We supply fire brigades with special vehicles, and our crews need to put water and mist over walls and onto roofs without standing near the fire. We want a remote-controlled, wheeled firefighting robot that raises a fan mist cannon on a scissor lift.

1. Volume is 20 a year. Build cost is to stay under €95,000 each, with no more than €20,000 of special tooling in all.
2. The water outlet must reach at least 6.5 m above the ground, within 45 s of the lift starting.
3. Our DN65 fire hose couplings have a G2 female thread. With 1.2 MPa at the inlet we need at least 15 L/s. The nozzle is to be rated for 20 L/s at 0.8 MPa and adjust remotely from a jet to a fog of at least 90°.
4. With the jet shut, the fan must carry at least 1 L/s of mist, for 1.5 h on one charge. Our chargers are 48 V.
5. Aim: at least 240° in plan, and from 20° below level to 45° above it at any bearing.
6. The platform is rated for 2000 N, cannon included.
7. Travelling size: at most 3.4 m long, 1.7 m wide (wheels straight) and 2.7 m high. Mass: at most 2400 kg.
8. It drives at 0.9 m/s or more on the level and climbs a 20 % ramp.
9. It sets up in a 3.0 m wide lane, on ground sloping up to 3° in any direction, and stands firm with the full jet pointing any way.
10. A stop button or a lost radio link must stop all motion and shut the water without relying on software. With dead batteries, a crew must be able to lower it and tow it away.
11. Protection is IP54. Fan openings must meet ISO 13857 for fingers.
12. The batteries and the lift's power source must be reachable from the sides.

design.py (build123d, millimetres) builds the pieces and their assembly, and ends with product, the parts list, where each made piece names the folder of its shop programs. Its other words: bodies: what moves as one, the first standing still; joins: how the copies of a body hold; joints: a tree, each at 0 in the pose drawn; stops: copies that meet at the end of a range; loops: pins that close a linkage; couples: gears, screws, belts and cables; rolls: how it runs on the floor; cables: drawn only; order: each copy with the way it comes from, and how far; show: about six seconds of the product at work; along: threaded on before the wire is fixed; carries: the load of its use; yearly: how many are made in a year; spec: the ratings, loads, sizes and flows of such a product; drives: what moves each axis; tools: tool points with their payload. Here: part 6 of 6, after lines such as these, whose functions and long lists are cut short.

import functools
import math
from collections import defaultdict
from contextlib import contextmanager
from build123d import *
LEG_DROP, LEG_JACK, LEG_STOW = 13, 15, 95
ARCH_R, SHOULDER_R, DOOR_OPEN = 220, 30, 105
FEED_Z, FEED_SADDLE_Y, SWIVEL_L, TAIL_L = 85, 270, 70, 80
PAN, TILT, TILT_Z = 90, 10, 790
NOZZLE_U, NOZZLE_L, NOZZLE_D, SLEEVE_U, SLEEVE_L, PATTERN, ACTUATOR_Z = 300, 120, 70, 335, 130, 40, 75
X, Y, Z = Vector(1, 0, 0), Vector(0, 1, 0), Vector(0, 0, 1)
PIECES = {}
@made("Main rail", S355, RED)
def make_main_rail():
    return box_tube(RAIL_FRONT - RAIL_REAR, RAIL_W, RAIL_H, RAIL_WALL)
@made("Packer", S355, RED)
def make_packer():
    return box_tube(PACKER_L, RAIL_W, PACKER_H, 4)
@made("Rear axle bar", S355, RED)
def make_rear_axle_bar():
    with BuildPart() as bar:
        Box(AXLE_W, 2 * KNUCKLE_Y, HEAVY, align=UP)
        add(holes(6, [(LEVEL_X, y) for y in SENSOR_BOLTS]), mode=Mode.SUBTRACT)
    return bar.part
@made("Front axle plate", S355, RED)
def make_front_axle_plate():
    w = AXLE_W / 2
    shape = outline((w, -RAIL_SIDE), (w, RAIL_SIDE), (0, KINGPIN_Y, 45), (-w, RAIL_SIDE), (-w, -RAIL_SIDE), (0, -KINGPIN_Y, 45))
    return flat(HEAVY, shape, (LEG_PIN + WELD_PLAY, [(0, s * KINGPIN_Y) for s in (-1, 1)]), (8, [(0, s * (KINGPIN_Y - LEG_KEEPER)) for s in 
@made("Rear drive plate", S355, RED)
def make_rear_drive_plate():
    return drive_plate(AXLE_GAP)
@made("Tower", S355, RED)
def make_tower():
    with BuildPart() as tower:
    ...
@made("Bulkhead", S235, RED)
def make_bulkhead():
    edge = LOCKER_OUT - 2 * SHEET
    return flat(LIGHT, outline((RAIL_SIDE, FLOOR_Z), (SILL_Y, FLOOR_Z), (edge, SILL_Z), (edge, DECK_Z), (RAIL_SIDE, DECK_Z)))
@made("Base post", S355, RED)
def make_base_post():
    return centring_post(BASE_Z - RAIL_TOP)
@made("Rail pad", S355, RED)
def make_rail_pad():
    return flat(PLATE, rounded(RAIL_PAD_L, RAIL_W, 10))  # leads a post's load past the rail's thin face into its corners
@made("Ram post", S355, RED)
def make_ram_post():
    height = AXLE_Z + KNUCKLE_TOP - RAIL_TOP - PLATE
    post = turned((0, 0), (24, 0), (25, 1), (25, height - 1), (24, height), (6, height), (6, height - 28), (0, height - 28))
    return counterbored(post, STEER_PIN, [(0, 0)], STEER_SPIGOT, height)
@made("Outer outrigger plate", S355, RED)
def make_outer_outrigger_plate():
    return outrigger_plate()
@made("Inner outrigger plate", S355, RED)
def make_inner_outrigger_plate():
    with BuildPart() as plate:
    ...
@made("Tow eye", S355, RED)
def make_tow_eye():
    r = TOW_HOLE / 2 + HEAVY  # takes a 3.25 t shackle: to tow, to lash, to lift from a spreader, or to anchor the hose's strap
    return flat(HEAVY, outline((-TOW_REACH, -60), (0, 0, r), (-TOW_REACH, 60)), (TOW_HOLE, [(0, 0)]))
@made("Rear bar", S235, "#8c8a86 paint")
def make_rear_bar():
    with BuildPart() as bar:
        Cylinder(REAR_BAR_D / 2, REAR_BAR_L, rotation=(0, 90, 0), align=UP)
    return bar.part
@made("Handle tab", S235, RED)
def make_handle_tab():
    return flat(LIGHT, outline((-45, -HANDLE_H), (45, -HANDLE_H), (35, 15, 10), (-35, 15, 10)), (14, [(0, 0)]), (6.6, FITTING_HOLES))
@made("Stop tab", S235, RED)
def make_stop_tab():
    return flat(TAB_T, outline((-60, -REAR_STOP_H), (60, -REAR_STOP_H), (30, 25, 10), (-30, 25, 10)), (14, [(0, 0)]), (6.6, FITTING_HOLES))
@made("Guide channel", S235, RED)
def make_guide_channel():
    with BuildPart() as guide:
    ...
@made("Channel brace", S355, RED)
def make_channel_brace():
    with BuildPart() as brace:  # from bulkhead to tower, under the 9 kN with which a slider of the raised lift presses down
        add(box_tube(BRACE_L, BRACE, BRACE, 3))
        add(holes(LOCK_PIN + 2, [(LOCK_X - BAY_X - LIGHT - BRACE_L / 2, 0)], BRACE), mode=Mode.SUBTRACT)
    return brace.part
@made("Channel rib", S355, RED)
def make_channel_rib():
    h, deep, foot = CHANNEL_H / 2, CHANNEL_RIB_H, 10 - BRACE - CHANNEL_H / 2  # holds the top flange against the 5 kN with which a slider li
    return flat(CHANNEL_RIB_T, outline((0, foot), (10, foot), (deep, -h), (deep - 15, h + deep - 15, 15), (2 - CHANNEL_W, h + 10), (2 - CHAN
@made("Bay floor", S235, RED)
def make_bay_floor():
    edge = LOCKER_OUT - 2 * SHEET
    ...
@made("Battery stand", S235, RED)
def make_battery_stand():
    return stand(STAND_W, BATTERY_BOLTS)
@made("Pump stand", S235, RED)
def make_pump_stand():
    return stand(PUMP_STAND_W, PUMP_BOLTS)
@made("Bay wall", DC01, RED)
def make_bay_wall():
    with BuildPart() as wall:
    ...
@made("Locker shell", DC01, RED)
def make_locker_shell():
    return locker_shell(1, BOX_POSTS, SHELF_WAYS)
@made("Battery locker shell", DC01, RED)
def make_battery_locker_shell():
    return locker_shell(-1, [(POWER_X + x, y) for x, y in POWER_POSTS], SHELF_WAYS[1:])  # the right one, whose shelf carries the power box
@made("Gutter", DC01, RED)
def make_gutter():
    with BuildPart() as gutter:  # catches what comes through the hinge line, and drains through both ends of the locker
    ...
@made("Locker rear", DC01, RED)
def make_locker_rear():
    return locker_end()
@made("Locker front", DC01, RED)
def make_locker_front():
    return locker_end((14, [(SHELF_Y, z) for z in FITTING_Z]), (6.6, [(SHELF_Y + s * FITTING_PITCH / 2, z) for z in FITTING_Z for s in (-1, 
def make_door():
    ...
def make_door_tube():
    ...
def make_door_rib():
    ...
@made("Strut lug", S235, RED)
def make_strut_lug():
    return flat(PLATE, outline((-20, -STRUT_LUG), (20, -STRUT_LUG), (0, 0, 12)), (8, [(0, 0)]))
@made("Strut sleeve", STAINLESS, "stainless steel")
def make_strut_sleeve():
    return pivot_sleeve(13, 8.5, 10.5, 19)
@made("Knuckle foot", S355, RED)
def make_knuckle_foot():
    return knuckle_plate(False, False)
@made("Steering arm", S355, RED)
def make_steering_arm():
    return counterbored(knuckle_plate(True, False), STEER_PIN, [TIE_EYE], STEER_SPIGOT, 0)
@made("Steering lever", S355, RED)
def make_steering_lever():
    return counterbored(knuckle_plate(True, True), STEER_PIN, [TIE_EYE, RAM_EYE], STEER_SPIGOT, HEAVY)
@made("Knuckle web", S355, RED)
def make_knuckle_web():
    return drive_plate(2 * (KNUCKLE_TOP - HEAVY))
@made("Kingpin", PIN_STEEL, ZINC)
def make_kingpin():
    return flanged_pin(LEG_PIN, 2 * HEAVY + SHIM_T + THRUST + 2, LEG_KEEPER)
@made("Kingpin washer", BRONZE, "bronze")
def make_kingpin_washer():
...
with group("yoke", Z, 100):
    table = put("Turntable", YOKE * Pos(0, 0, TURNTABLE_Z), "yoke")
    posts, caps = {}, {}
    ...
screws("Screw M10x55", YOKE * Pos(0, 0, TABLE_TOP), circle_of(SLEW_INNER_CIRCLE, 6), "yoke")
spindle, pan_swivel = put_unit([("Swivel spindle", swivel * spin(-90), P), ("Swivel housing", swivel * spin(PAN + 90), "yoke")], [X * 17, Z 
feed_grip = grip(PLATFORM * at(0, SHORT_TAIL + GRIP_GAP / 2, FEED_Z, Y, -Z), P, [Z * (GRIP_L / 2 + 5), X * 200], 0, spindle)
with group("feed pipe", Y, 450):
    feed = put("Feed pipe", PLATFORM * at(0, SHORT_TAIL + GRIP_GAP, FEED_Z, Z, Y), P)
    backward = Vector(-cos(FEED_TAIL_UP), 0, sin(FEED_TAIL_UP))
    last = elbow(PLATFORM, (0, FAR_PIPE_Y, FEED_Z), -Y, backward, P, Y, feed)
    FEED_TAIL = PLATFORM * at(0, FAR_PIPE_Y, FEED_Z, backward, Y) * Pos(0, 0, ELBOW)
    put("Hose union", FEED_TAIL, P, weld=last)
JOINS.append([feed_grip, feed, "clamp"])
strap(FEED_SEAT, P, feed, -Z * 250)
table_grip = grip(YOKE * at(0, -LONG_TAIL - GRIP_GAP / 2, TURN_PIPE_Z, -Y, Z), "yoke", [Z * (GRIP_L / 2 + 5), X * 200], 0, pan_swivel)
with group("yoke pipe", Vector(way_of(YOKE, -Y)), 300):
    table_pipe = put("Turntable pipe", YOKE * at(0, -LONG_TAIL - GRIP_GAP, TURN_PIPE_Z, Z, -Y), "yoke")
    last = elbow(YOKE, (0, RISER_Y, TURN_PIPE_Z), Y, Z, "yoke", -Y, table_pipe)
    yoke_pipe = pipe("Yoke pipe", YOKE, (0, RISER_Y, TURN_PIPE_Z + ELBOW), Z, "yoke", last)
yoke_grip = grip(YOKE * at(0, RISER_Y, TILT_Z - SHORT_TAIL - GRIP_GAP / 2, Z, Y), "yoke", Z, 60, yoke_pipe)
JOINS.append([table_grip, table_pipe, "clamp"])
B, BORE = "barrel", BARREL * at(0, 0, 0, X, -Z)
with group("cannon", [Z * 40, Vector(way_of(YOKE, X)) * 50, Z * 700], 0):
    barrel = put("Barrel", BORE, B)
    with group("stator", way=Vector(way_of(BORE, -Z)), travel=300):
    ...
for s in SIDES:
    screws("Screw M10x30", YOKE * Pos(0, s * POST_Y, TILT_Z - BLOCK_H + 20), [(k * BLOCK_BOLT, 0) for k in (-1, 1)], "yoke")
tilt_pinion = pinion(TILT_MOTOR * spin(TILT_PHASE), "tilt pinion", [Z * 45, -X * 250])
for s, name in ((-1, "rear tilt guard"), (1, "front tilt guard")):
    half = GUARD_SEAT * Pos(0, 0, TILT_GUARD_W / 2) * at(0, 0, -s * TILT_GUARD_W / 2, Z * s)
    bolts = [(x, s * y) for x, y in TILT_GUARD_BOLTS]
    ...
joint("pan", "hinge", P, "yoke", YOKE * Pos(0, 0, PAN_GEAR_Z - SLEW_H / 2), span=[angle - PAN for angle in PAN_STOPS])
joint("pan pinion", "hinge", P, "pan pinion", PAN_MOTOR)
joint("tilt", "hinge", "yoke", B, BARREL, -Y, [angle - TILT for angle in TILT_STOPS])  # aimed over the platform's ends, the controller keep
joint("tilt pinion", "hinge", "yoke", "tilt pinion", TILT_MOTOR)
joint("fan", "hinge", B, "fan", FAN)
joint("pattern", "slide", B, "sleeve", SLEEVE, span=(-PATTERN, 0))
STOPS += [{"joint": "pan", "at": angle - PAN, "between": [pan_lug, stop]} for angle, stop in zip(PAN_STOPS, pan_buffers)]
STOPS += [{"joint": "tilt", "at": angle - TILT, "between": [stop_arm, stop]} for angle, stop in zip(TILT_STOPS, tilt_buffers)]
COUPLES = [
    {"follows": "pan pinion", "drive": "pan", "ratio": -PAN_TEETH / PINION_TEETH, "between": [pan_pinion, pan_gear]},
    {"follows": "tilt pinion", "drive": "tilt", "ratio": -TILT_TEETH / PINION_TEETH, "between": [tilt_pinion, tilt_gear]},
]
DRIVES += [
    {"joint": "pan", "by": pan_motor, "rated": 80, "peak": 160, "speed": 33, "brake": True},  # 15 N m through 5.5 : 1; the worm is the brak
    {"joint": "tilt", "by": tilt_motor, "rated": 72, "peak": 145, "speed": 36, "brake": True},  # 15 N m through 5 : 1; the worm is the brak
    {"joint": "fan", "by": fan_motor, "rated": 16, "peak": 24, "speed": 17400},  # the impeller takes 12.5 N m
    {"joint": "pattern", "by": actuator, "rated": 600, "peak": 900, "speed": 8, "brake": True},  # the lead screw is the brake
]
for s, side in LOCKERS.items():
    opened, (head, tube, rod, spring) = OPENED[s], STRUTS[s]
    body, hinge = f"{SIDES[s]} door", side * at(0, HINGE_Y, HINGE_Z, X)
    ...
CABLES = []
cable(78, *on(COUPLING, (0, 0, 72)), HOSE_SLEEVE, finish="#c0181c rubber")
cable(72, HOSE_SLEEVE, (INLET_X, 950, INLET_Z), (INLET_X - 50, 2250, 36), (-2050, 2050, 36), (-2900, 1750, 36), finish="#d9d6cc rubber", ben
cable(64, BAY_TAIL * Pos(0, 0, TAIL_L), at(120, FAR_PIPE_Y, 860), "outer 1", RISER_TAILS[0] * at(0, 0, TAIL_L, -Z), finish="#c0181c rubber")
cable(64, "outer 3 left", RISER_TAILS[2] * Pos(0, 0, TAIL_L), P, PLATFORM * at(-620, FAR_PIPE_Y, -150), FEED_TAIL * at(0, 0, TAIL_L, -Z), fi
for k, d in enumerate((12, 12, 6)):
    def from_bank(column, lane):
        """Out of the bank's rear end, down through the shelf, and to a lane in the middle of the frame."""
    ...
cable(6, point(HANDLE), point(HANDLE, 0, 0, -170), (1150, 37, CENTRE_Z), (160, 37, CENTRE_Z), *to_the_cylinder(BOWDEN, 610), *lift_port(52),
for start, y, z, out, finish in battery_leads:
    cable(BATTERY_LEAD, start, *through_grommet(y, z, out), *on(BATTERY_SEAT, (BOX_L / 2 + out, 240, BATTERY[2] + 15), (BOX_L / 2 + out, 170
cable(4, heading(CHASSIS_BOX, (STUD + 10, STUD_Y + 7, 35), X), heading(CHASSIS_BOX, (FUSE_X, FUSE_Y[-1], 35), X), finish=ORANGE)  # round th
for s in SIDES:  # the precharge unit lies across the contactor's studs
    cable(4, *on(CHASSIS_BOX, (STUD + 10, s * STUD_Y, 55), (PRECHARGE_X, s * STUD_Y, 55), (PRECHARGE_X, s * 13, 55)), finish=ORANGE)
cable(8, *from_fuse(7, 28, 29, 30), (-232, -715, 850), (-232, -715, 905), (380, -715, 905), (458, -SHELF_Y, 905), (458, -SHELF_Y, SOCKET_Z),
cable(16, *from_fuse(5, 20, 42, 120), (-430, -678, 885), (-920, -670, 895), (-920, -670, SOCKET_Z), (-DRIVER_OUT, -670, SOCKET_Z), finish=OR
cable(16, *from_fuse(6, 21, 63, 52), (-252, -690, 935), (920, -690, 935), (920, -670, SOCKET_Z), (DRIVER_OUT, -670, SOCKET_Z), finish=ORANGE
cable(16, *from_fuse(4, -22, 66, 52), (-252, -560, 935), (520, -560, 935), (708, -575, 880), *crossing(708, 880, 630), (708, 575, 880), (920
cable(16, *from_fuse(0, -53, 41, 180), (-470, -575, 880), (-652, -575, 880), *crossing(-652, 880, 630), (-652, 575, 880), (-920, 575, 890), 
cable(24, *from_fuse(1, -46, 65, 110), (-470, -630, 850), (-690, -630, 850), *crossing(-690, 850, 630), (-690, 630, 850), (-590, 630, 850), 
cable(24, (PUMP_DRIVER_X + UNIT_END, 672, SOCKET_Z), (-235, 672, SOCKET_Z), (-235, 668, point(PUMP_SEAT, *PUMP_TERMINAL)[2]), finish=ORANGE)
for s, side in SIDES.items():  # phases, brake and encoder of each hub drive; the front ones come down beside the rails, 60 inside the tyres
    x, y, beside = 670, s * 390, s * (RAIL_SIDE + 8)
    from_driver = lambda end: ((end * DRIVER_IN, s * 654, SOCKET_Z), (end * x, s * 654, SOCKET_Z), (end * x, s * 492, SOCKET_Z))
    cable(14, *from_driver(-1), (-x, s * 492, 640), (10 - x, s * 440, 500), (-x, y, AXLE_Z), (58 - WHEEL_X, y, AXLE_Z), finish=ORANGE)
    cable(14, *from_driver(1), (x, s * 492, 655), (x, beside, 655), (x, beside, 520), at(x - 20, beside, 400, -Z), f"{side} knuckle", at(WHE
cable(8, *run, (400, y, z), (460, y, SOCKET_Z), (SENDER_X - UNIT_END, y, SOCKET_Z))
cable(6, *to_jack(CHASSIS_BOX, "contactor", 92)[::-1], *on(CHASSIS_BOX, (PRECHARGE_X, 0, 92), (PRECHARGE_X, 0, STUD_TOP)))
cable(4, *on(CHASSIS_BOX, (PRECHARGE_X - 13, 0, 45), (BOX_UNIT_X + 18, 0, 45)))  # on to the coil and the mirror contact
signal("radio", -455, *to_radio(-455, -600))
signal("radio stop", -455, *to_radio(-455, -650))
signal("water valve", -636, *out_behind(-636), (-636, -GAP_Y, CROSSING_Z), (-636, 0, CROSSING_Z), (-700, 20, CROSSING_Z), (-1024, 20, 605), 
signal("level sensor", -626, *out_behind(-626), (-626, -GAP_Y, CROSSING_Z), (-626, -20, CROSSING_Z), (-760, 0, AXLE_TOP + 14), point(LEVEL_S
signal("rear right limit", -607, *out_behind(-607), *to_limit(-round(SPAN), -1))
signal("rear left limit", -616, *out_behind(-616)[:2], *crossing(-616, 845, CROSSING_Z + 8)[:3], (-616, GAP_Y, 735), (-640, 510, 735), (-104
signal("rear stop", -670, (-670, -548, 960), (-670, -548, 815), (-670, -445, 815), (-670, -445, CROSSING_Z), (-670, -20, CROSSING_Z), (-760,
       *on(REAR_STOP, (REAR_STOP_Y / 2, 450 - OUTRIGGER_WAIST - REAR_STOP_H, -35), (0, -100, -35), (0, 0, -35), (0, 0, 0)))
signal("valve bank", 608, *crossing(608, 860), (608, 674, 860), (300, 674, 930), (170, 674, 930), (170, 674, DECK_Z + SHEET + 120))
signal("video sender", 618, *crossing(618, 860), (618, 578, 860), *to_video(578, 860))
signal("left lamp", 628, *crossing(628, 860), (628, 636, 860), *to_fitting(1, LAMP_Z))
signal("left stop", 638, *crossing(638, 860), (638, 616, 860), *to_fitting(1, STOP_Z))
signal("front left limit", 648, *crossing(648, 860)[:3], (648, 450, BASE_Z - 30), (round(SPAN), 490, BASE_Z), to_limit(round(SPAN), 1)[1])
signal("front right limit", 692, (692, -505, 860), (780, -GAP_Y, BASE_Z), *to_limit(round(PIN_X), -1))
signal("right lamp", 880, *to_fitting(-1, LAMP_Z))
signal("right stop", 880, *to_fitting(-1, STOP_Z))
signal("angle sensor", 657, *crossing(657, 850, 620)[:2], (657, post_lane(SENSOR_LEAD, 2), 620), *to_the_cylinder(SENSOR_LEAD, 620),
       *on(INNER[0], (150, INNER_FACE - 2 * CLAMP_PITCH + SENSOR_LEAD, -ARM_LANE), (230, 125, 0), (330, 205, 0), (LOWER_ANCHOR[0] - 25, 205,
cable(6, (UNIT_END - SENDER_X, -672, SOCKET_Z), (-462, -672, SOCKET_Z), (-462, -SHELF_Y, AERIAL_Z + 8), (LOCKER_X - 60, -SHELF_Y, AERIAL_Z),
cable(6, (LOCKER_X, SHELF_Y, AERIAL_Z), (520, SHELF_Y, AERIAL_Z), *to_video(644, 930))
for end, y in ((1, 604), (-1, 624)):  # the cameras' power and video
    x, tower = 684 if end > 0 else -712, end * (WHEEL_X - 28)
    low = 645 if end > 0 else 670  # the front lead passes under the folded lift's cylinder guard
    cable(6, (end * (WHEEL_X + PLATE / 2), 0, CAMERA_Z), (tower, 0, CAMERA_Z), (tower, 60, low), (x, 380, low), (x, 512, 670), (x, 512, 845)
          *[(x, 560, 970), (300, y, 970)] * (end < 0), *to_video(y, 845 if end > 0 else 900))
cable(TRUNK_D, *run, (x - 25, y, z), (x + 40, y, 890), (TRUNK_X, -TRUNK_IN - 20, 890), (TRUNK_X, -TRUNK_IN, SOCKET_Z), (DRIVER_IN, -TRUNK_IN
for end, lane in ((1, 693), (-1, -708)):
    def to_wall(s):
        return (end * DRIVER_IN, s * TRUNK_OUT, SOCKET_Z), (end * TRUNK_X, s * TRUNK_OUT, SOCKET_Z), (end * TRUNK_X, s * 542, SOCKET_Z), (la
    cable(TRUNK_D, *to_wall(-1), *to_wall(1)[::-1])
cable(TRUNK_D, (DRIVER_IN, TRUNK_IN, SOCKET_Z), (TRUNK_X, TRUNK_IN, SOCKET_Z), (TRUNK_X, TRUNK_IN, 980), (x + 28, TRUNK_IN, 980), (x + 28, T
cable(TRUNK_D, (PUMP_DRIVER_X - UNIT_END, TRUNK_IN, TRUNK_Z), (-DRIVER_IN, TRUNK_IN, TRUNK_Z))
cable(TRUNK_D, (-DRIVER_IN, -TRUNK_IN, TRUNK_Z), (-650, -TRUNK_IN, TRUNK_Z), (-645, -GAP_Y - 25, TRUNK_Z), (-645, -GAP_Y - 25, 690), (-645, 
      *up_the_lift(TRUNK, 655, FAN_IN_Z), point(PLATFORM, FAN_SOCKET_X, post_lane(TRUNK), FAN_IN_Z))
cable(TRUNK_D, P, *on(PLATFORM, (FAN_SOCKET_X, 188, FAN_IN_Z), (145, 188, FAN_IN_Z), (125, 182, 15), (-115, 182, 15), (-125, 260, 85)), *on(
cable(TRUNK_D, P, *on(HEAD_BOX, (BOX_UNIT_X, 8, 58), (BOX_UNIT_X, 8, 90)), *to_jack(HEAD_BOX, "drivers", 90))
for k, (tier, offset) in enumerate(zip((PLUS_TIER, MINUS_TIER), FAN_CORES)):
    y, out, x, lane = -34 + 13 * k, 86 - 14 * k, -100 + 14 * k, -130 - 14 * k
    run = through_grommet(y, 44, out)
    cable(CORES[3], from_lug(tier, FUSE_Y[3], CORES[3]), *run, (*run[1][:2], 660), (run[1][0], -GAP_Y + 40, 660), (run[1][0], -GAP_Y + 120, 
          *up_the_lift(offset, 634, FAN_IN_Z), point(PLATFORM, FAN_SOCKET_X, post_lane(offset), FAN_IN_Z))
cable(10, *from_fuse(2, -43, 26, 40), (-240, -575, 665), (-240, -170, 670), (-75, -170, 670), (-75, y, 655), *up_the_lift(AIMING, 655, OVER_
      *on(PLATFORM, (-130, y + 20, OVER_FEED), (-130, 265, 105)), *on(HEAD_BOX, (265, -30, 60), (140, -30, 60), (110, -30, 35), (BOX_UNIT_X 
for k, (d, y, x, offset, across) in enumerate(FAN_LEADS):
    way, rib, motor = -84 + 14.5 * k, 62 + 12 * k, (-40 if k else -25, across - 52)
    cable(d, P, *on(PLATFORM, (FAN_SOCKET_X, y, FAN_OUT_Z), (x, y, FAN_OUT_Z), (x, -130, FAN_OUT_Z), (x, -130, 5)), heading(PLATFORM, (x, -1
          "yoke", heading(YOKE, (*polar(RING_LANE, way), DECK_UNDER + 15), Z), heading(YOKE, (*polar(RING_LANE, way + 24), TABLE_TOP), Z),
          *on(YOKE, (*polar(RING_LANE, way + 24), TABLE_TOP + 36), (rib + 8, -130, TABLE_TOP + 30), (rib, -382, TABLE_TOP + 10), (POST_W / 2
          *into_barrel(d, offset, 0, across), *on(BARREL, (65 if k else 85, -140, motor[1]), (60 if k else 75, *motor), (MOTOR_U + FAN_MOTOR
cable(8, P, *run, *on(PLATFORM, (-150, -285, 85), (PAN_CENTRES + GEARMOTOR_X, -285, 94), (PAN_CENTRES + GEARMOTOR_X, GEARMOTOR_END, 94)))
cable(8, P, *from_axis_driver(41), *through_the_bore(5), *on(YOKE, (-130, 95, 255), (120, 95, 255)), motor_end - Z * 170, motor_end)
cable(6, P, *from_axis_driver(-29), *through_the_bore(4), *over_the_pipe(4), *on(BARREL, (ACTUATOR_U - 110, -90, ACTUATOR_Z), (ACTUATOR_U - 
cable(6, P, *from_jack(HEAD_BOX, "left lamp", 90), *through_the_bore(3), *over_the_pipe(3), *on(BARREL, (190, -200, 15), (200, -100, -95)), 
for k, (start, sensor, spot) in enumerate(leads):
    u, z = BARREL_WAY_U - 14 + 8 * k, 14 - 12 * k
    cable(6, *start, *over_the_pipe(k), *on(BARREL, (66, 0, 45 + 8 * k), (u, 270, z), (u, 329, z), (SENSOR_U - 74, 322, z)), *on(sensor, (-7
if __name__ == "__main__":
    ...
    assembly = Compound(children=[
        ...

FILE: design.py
        *[place * make_knee_rod() for place in PLACES["Knee rod"]],  # Knee rod
        *[place * make_middle_riser() for place in PLACES["Middle riser"]],  # Middle riser
        *[place * make_knee_swivel_ring() for place in PLACES["Knee swivel ring"]],  # Knee swivel ring
        *[place * make_knee_swivel_core() for place in PLACES["Knee swivel core"]],  # Knee swivel core
        *[place * make_end_riser() for place in PLACES["End riser"]],  # End riser
        *[place * make_platform_rail() for place in PLACES["Platform rail"]],  # Platform rail
        *[place * make_end_rail() for place in PLACES["End rail"]],  # End rail
        *[place * make_platform_beam() for place in PLACES["Platform beam"]],  # Platform beam
        *[place * make_bearer() for place in PLACES["Bearer"]],  # Bearer
        *[place * make_tray() for place in PLACES["Tray"]],  # Tray
        *[place * make_deck() for place in PLACES["Deck"]],  # Deck
        *[place * make_top_post() for place in PLACES["Top post"]],  # Top post
        *[place * make_head_bracket() for place in PLACES["Head bracket"]],  # Head bracket
        *[place * make_feed_saddle() for place in PLACES["Feed saddle"]],  # Feed saddle
        *[place * make_feed_pipe() for place in PLACES["Feed pipe"]],  # Feed pipe
        *[place * make_buffer_post() for place in PLACES["Buffer post"]],  # Buffer post
        *[place * make_buffer() for place in PLACES["Buffer"]],  # Buffer
        *[place * make_grip_coupling() for place in PLACES["Grip coupling"]],  # Grip coupling
        *[place * make_swivel_spindle() for place in PLACES["Swivel spindle"]],  # Swivel spindle
        *[place * make_swivel_housing() for place in PLACES["Swivel housing"]],  # Swivel housing
        *[place * make_slewing_ring() for place in PLACES["Slewing ring"]],  # Slewing ring
        *[place * make_slewing_race() for place in PLACES["Slewing race"]],  # Slewing race
        *[place * make_gearmotor() for place in PLACES["Gearmotor"]],  # Gearmotor
        *[place * make_gearmotor_shaft() for place in PLACES["Gearmotor shaft"]],  # Gearmotor shaft
        *[place * make_pinion() for place in PLACES["Pinion"]],  # Pinion
        *[place * set_screw(6, 10) for place in PLACES["Set screw M6x10"]],  # Set screw M6x10
        *[place * make_axis_driver() for place in PLACES["Axis driver"]],  # Axis driver
        *[place * make_fan_driver() for place in PLACES["Fan driver"]],  # Fan driver
        *[place * make_pan_gear() for place in PLACES["Pan gear"]],  # Pan gear
        *[place * make_pan_spacer() for place in PLACES["Pan spacer"]],  # Pan spacer
        *[place * make_pan_guard() for place in PLACES["Pan guard"]],  # Pan guard
        *[place * make_pan_guard_end() for place in PLACES["Pan guard end"]],  # Pan guard end
        *[place * make_turntable() for place in PLACES["Turntable"]],  # Turntable
        *[place * make_yoke_post() for place in PLACES["Yoke post"]],  # Yoke post
        *[place * make_yoke_rib() for place in PLACES["Yoke rib"]],  # Yoke rib
        *[place * make_post_cap() for place in PLACES["Post cap"]],  # Post cap
        *[place * make_pan_lug() for place in PLACES["Pan lug"]],  # Pan lug
        *[place * make_stop_bracket() for place in PLACES["Stop bracket"]],  # Stop bracket
        *[place * make_dowel() for place in PLACES["Dowel"]],  # Dowel
        *[place * make_motor_bracket() for place in PLACES["Motor bracket"]],  # Motor bracket
        *[place * make_guard_carrier() for place in PLACES["Guard carrier"]],  # Guard carrier
        *[place * make_motor_hood() for place in PLACES["Motor hood"]],  # Motor hood
        *[place * cap_screw(10, 55) for place in PLACES["Screw M10x55"]],  # Screw M10x55
        *[place * make_turntable_pipe() for place in PLACES["Turntable pipe"]],  # Turntable pipe
        *[place * make_yoke_pipe() for place in PLACES["Yoke pipe"]],  # Yoke pipe
        *[place * make_barrel() for place in PLACES["Barrel"]],  # Barrel
        *[place * make_motor_ring() for place in PLACES["Motor ring"]],  # Motor ring
        *[place * make_motor_plate() for place in PLACES["Motor plate"]],  # Motor plate
        *[place * make_vane() for place in PLACES["Vane"]],  # Vane
        *[place * make_inner_grille() for place in PLACES["Inner grille"]],  # Inner grille
        *[place * make_tee() for place in PLACES["Tee"]],  # Tee
        *[place * make_axle_pipe() for place in PLACES["Axle pipe"]],  # Axle pipe
        *[place * make_gun_pipe() for place in PLACES["Gun pipe"]],  # Gun pipe
        *[place * make_gun_valve() for place in PLACES["Gun valve"]],  # Gun valve
        *[place * make_nozzle_pipe() for place in PLACES["Nozzle pipe"]],  # Nozzle pipe
        *[place * make_actuator_bracket() for place in PLACES["Actuator bracket"]],  # Actuator bracket
        *[place * make_nozzle() for place in PLACES["Nozzle"]],  # Nozzle
        *[place * make_spider() for place in PLACES["Spider"]],  # Spider
        *[place * make_ring_feed() for place in PLACES["Ring feed"]],  # Ring feed
        *[place * make_cone() for place in PLACES["Cone"]],  # Cone
        *[place * make_spray_ring() for place in PLACES["Spray ring"]],  # Spray ring
        *[place * make_nozzle_socket() for place in PLACES["Nozzle socket"]],  # Nozzle socket
        *[place * make_sensor_fin() for place in PLACES["Sensor fin"]],  # Sensor fin
        *[place * make_bell_mouth() for place in PLACES["Bell mouth"]],  # Bell mouth
        *[place * make_trunnion() for place in PLACES["Trunnion"]],  # Trunnion
        *[place * make_tilt_gear() for place in PLACES["Tilt gear"]],  # Tilt gear
        *[place * make_stop_arm() for place in PLACES["Stop arm"]],  # Stop arm
        *[place * cap_screw(8, 30) for place in PLACES["Screw M8x30"]],  # Screw M8x30
        *[place * make_trunnion_block() for place in PLACES["Trunnion block"]],  # Trunnion block
        *[place * make_bearing_cover() for place in PLACES["Bearing cover"]],  # Bearing cover
        *[place * make_trunnion_bush() for place in PLACES["Trunnion bush"]],  # Trunnion bush
        *[place * make_trunnion_ball() for place in PLACES["Trunnion ball"]],  # Trunnion ball
        *[place * make_ball_spacer() for place in PLACES["Ball spacer"]],  # Ball spacer
        *[place * make_trunnion_cap() for place in PLACES["Trunnion cap"]],  # Trunnion cap
        *[place * make_tilt_swivel_spindle() for place in PLACES["Tilt swivel spindle"]],  # Tilt swivel spindle
        *[place * make_tilt_swivel_housing() for place in PLACES["Tilt swivel housing"]],  # Tilt swivel housing
        *[place * make_barrel_grommet() for place in PLACES["Barrel grommet"]],  # Barrel grommet
        *[place * make_mist_nozzle() for place in PLACES["Mist nozzle"]],  # Mist nozzle
        *[place * make_actuator() for place in PLACES["Actuator"]],  # Actuator
        *[place * make_actuator_rod() for place in PLACES["Actuator rod"]],  # Actuator rod
        *[place * cap_screw(5, 16) for place in PLACES["Screw M5x16"]],  # Screw M5x16
        *[place * make_sleeve_seal() for place in PLACES["Sleeve seal"]],  # Sleeve seal
        *[place * make_pattern_sleeve() for place in PLACES["Pattern sleeve"]],  # Pattern sleeve
        *[place * make_sleeve_plate() for place in PLACES["Sleeve plate"]],  # Sleeve plate
        *[place * make_baffle() for place in PLACES["Baffle"]],  # Baffle
        *[place * cap_screw(10, 110) for place in PLACES["Screw M10x110"]],  # Screw M10x110
        *[place * make_fan_motor() for place in PLACES["Fan motor"]],  # Fan motor
        *[place * make_fan_rotor() for place in PLACES["Fan rotor"]],  # Fan rotor
        *[place * make_impeller() for place in PLACES["Impeller"]],  # Impeller
        *[place * make_fan_washer() for place in PLACES["Fan washer"]],  # Fan washer
        *[place * make_grille() for place in PLACES["Grille"]],  # Grille
        *[place * make_cage_spoke() for place in PLACES["Cage spoke"]],  # Cage spoke
        *[place * make_outer_hoop() for place in PLACES["Outer hoop"]],  # Outer hoop
        *[place * make_middle_hoop() for place in PLACES["Middle hoop"]],  # Middle hoop
        *[place * make_inner_hoop() for place in PLACES["Inner hoop"]],  # Inner hoop
        *[place * hexagon(10, 7, bore=6) for place in PLACES["Nut M6"]],  # Nut M6
        *[place * make_thermal_camera() for place in PLACES["Thermal camera"]],  # Thermal camera
        *[place * make_flame_detector() for place in PLACES["Flame detector"]],  # Flame detector
        *[place * cap_screw(10, 30) for place in PLACES["Screw M10x30"]],  # Screw M10x30

        *[place * make_tilt_guard_cheek() for place in PLACES["Tilt guard cheek"]],  # Tilt guard cheek
        *[place * make_weld_nut() for place in PLACES["Weld nut"]],  # Weld nut
        *[place * make_tilt_guard_band() for place in PLACES["Tilt guard band"]],  # Tilt guard band
        *[place * round_screw(6, 16, 10.5, 3.3) for place in PLACES["Screw M6x16"]],  # Screw M6x16
        *[place * make_fixed_leaf() for place in PLACES["Fixed leaf"]],  # Fixed leaf
        *[place * make_door_leaf() for place in PLACES["Door leaf"]],  # Door leaf
        *[place * round_screw(6, 8, 10.5, 3.3) for place in PLACES["Screw M6x8"]],  # Screw M6x8
        *[place * make_door() for place in PLACES["Door"]],  # Door
        *[place * make_door_tube() for place in PLACES["Door tube"]],  # Door tube
        *[place * make_door_rib() for place in PLACES["Door rib"]],  # Door rib
        *[place * make_latch_housing() for place in PLACES["Latch housing"]],  # Latch housing
        *[place * make_latch_cam() for place in PLACES["Latch cam"]],  # Latch cam
        *[place * make_latch_nut() for place in PLACES["Latch nut"]],  # Latch nut
    ])

LEGS = [f"{end} {side} leg" for end in ENDS.values() for side in SIDES.values()]
JET = way_of(BORE, -Z)

product = {
    "name": "Scissor lift firefighting robot",
    "yearly": 20,
    "pieces": PIECES,
    "bodies": dict(BODIES),
    # Welds are MAG on the steel, TIG on the waterway, and with 309L filler where stainless meets steel; the valves are welded with their middles out.
    # The pivots of each scissor frame are bored in line after welding.
    # Every screw without a lock nut is set in medium threadlocker; the wheel bolts are tightened to 120 N m.
    "joins": JOINS,
    "joints": JOINTS,
    "stops": STOPS,
    "loops": LOOPS,
    "couples": COUPLES,
    "drives": DRIVES,
    "rolls": {"along": [1, 0, 0], "wheels": ROLLING},
    "tools": [{"on": "Nozzle-1", "at": point(BORE, 0, 0, NOZZLE_U + NOZZLE_L), "payload_kg": 5}],  # the water in the head; its jet is under "carries"
    "carries": [
        {"on": ["Deck-1"], "newtons": 2000},  # the platform's rating, which includes the head
        {"on": ["Nozzle-1"], "newtons": 800, "way": JET},  # the reaction of 20 L/s at 0.8 MPa
    ],
    # Rails
    #   48 V, battery 200 Ah with its 300 A fuse, 95 mm2 leads (19 across), through the contactor and the bus link to the power box's fuse block.
    #     Nothing but the drivers' capacitors, 12 mF, lies on this bus until it is shut: the precharge unit fills them to 90 % in 0.6 s. Branches, each with its own fuse and cable:
    #     four wheel drivers (46 A peak; 63 A, 2 x 10 mm2, 16 across), pump driver (75 A; 125 A, 2 x 25 mm2, 24 across),
    #     fan driver (98 A, 188 A peak; 160 A, two cores of 35 mm2, 12 across), axis driver (gear motors of 8 A, actuator; 20 A, 2 x 2.5 mm2, 10 across).
    #   24 V, converter 20 A, on a 15 A fuse ahead of the contactor: chassis board (11.5 A), which feeds two rails.
    #     24 V, 4.6 A on a 7.5 A fuse, always on: every small load of the chassis and, by the trunk, the logic of all seven drivers and the head board with its loads (1.7 A).
    #     24 V SAFE, 6.8 A on a 10 A fuse, through the two stop relays in series: precharge unit and contactor coil, valve bank, water valve and, by the trunk,
    #     the safe torque off inputs of all seven drivers and the four brakes (3.3 A).
    # Loads
    #   stop circuit: two channels, each through the three buttons and one of the radio's safety contacts to one stop relay; 6 mm leads.
    #     A button, the sender's stop or a lost link cuts SAFE without software: the drivers lose their torque, so that a rolling motor feeds nothing back, the brakes
    #     lose their only supply and drop, the contactor opens, and every oil valve, the lift's holding valve and the water valve shut.
    #     The relays stay dropped until the sender's start button is pressed, and do not lift if one is welded. The board reads SAFE and the mirror contacts.
    #   hub drives (phases, brake, encoder): their wheel drivers, 14 mm cables. Power unit: pump driver, 24 mm.
    #   cylinders: valve bank, two hoses and a 6 mm lead each for switch, sensor or holding valve.
    #   valve bank: a 3 A socket of the chassis board, so three coils at a time; the legs go down in pairs.
    #   precharge unit with the contactor's coil, lamps, water valve: low-side outputs of the chassis board, 6 mm leads.
    #   limit switches: inputs of the chassis board; they slow the lift near its ends. The arm's angle less the chassis's pitch stops it.
    #   radio, video sender, both inclinometers: 24 V and CAN sockets of the chassis board, 6 mm leads.
    #     The level sensor guides the outriggers, and forbids lifting over 1.5 degrees.
    #   all seven drivers and the head board: one trunk from the chassis board's drivers socket, 4 x 1.5 mm2 and a CAN pair at 250 kbit/s, 9 across.
    #   driving cameras, thermal camera and aerials: video sender and radio, 6 mm coaxial leads.
    #   fan: fan driver, three cores of 25 mm2 (11 across) and a 6 mm lead for its Hall sensors.
    #   pan and tilt gear motors (with absolute encoders), actuator: axis driver, 8 and 6 mm.
    #   flame detector, thermal camera: 24 V and CAN sockets of the head board; gun valve: its first lamp output; 6 mm leads.
    #     It is the same board; its other sockets are spare.
    # Plugs at the boards, one kind for each pin-out
    #   JST XH: lamps and gun valve 2 ways, limit switches 3, 24 V and CAN 4, stop buttons 5, the radio's safety contacts 6.
    #   JST XA, for the loads on SAFE: water valve 3 ways, contactor 4, valve bank 5. Trunk: JST VH, 6 ways. Supply: XT30.
    "cables": CABLES,
    "order": ORDER[0],
    "show": [
        {"move": {"pan": -50, "tilt": -25, "fan": 1440, "pattern": -PATTERN}, "seconds": 1.2},
        {"move": {"pan": 30, "tilt": 30, "fan": 2880, "pattern": 0}, "seconds": 1.2},
        {"move": {"lift": LIFT_DOWN, "pan": -PAN, "tilt": -TILT, "left door": -DOOR_OPEN}, "seconds": 1.8},
        {"move": dict.fromkeys(LEGS, LEG_STOW), "seconds": 1},
        {"move": {"roll": 700, "steer": 20}, "seconds": 1.2},
    ],
    "spec": {
        "grams": 2000000,
        "volts": 48,
        "ip": 54,
        "flows": [  # the waterway's three rigid runs; hoses join them. 12 bar at the inlet gives 18 L/s
            {"of": "water", "bar": 12, "in": point(COUPLING, 0, 0, 60), "out": point(BAY_TAIL, 0, 0, TAIL_L - 10), "bore": 45},
            {"of": "water", "bar": 12, "in": point(RISER_TAILS[0], 0, 0, TAIL_L - 10), "out": point(RISER_TAILS[2], 0, 0, TAIL_L - 10)},
            {"of": "water", "bar": 12, "in": point(FEED_TAIL, 0, 0, TAIL_L - 10), "out": point(BORE, 0, 26, NOZZLE_U + NOZZLE_L - 5)},
        ],
        "mates": [["Inlet nipple-1", "G2"]],
    },
}
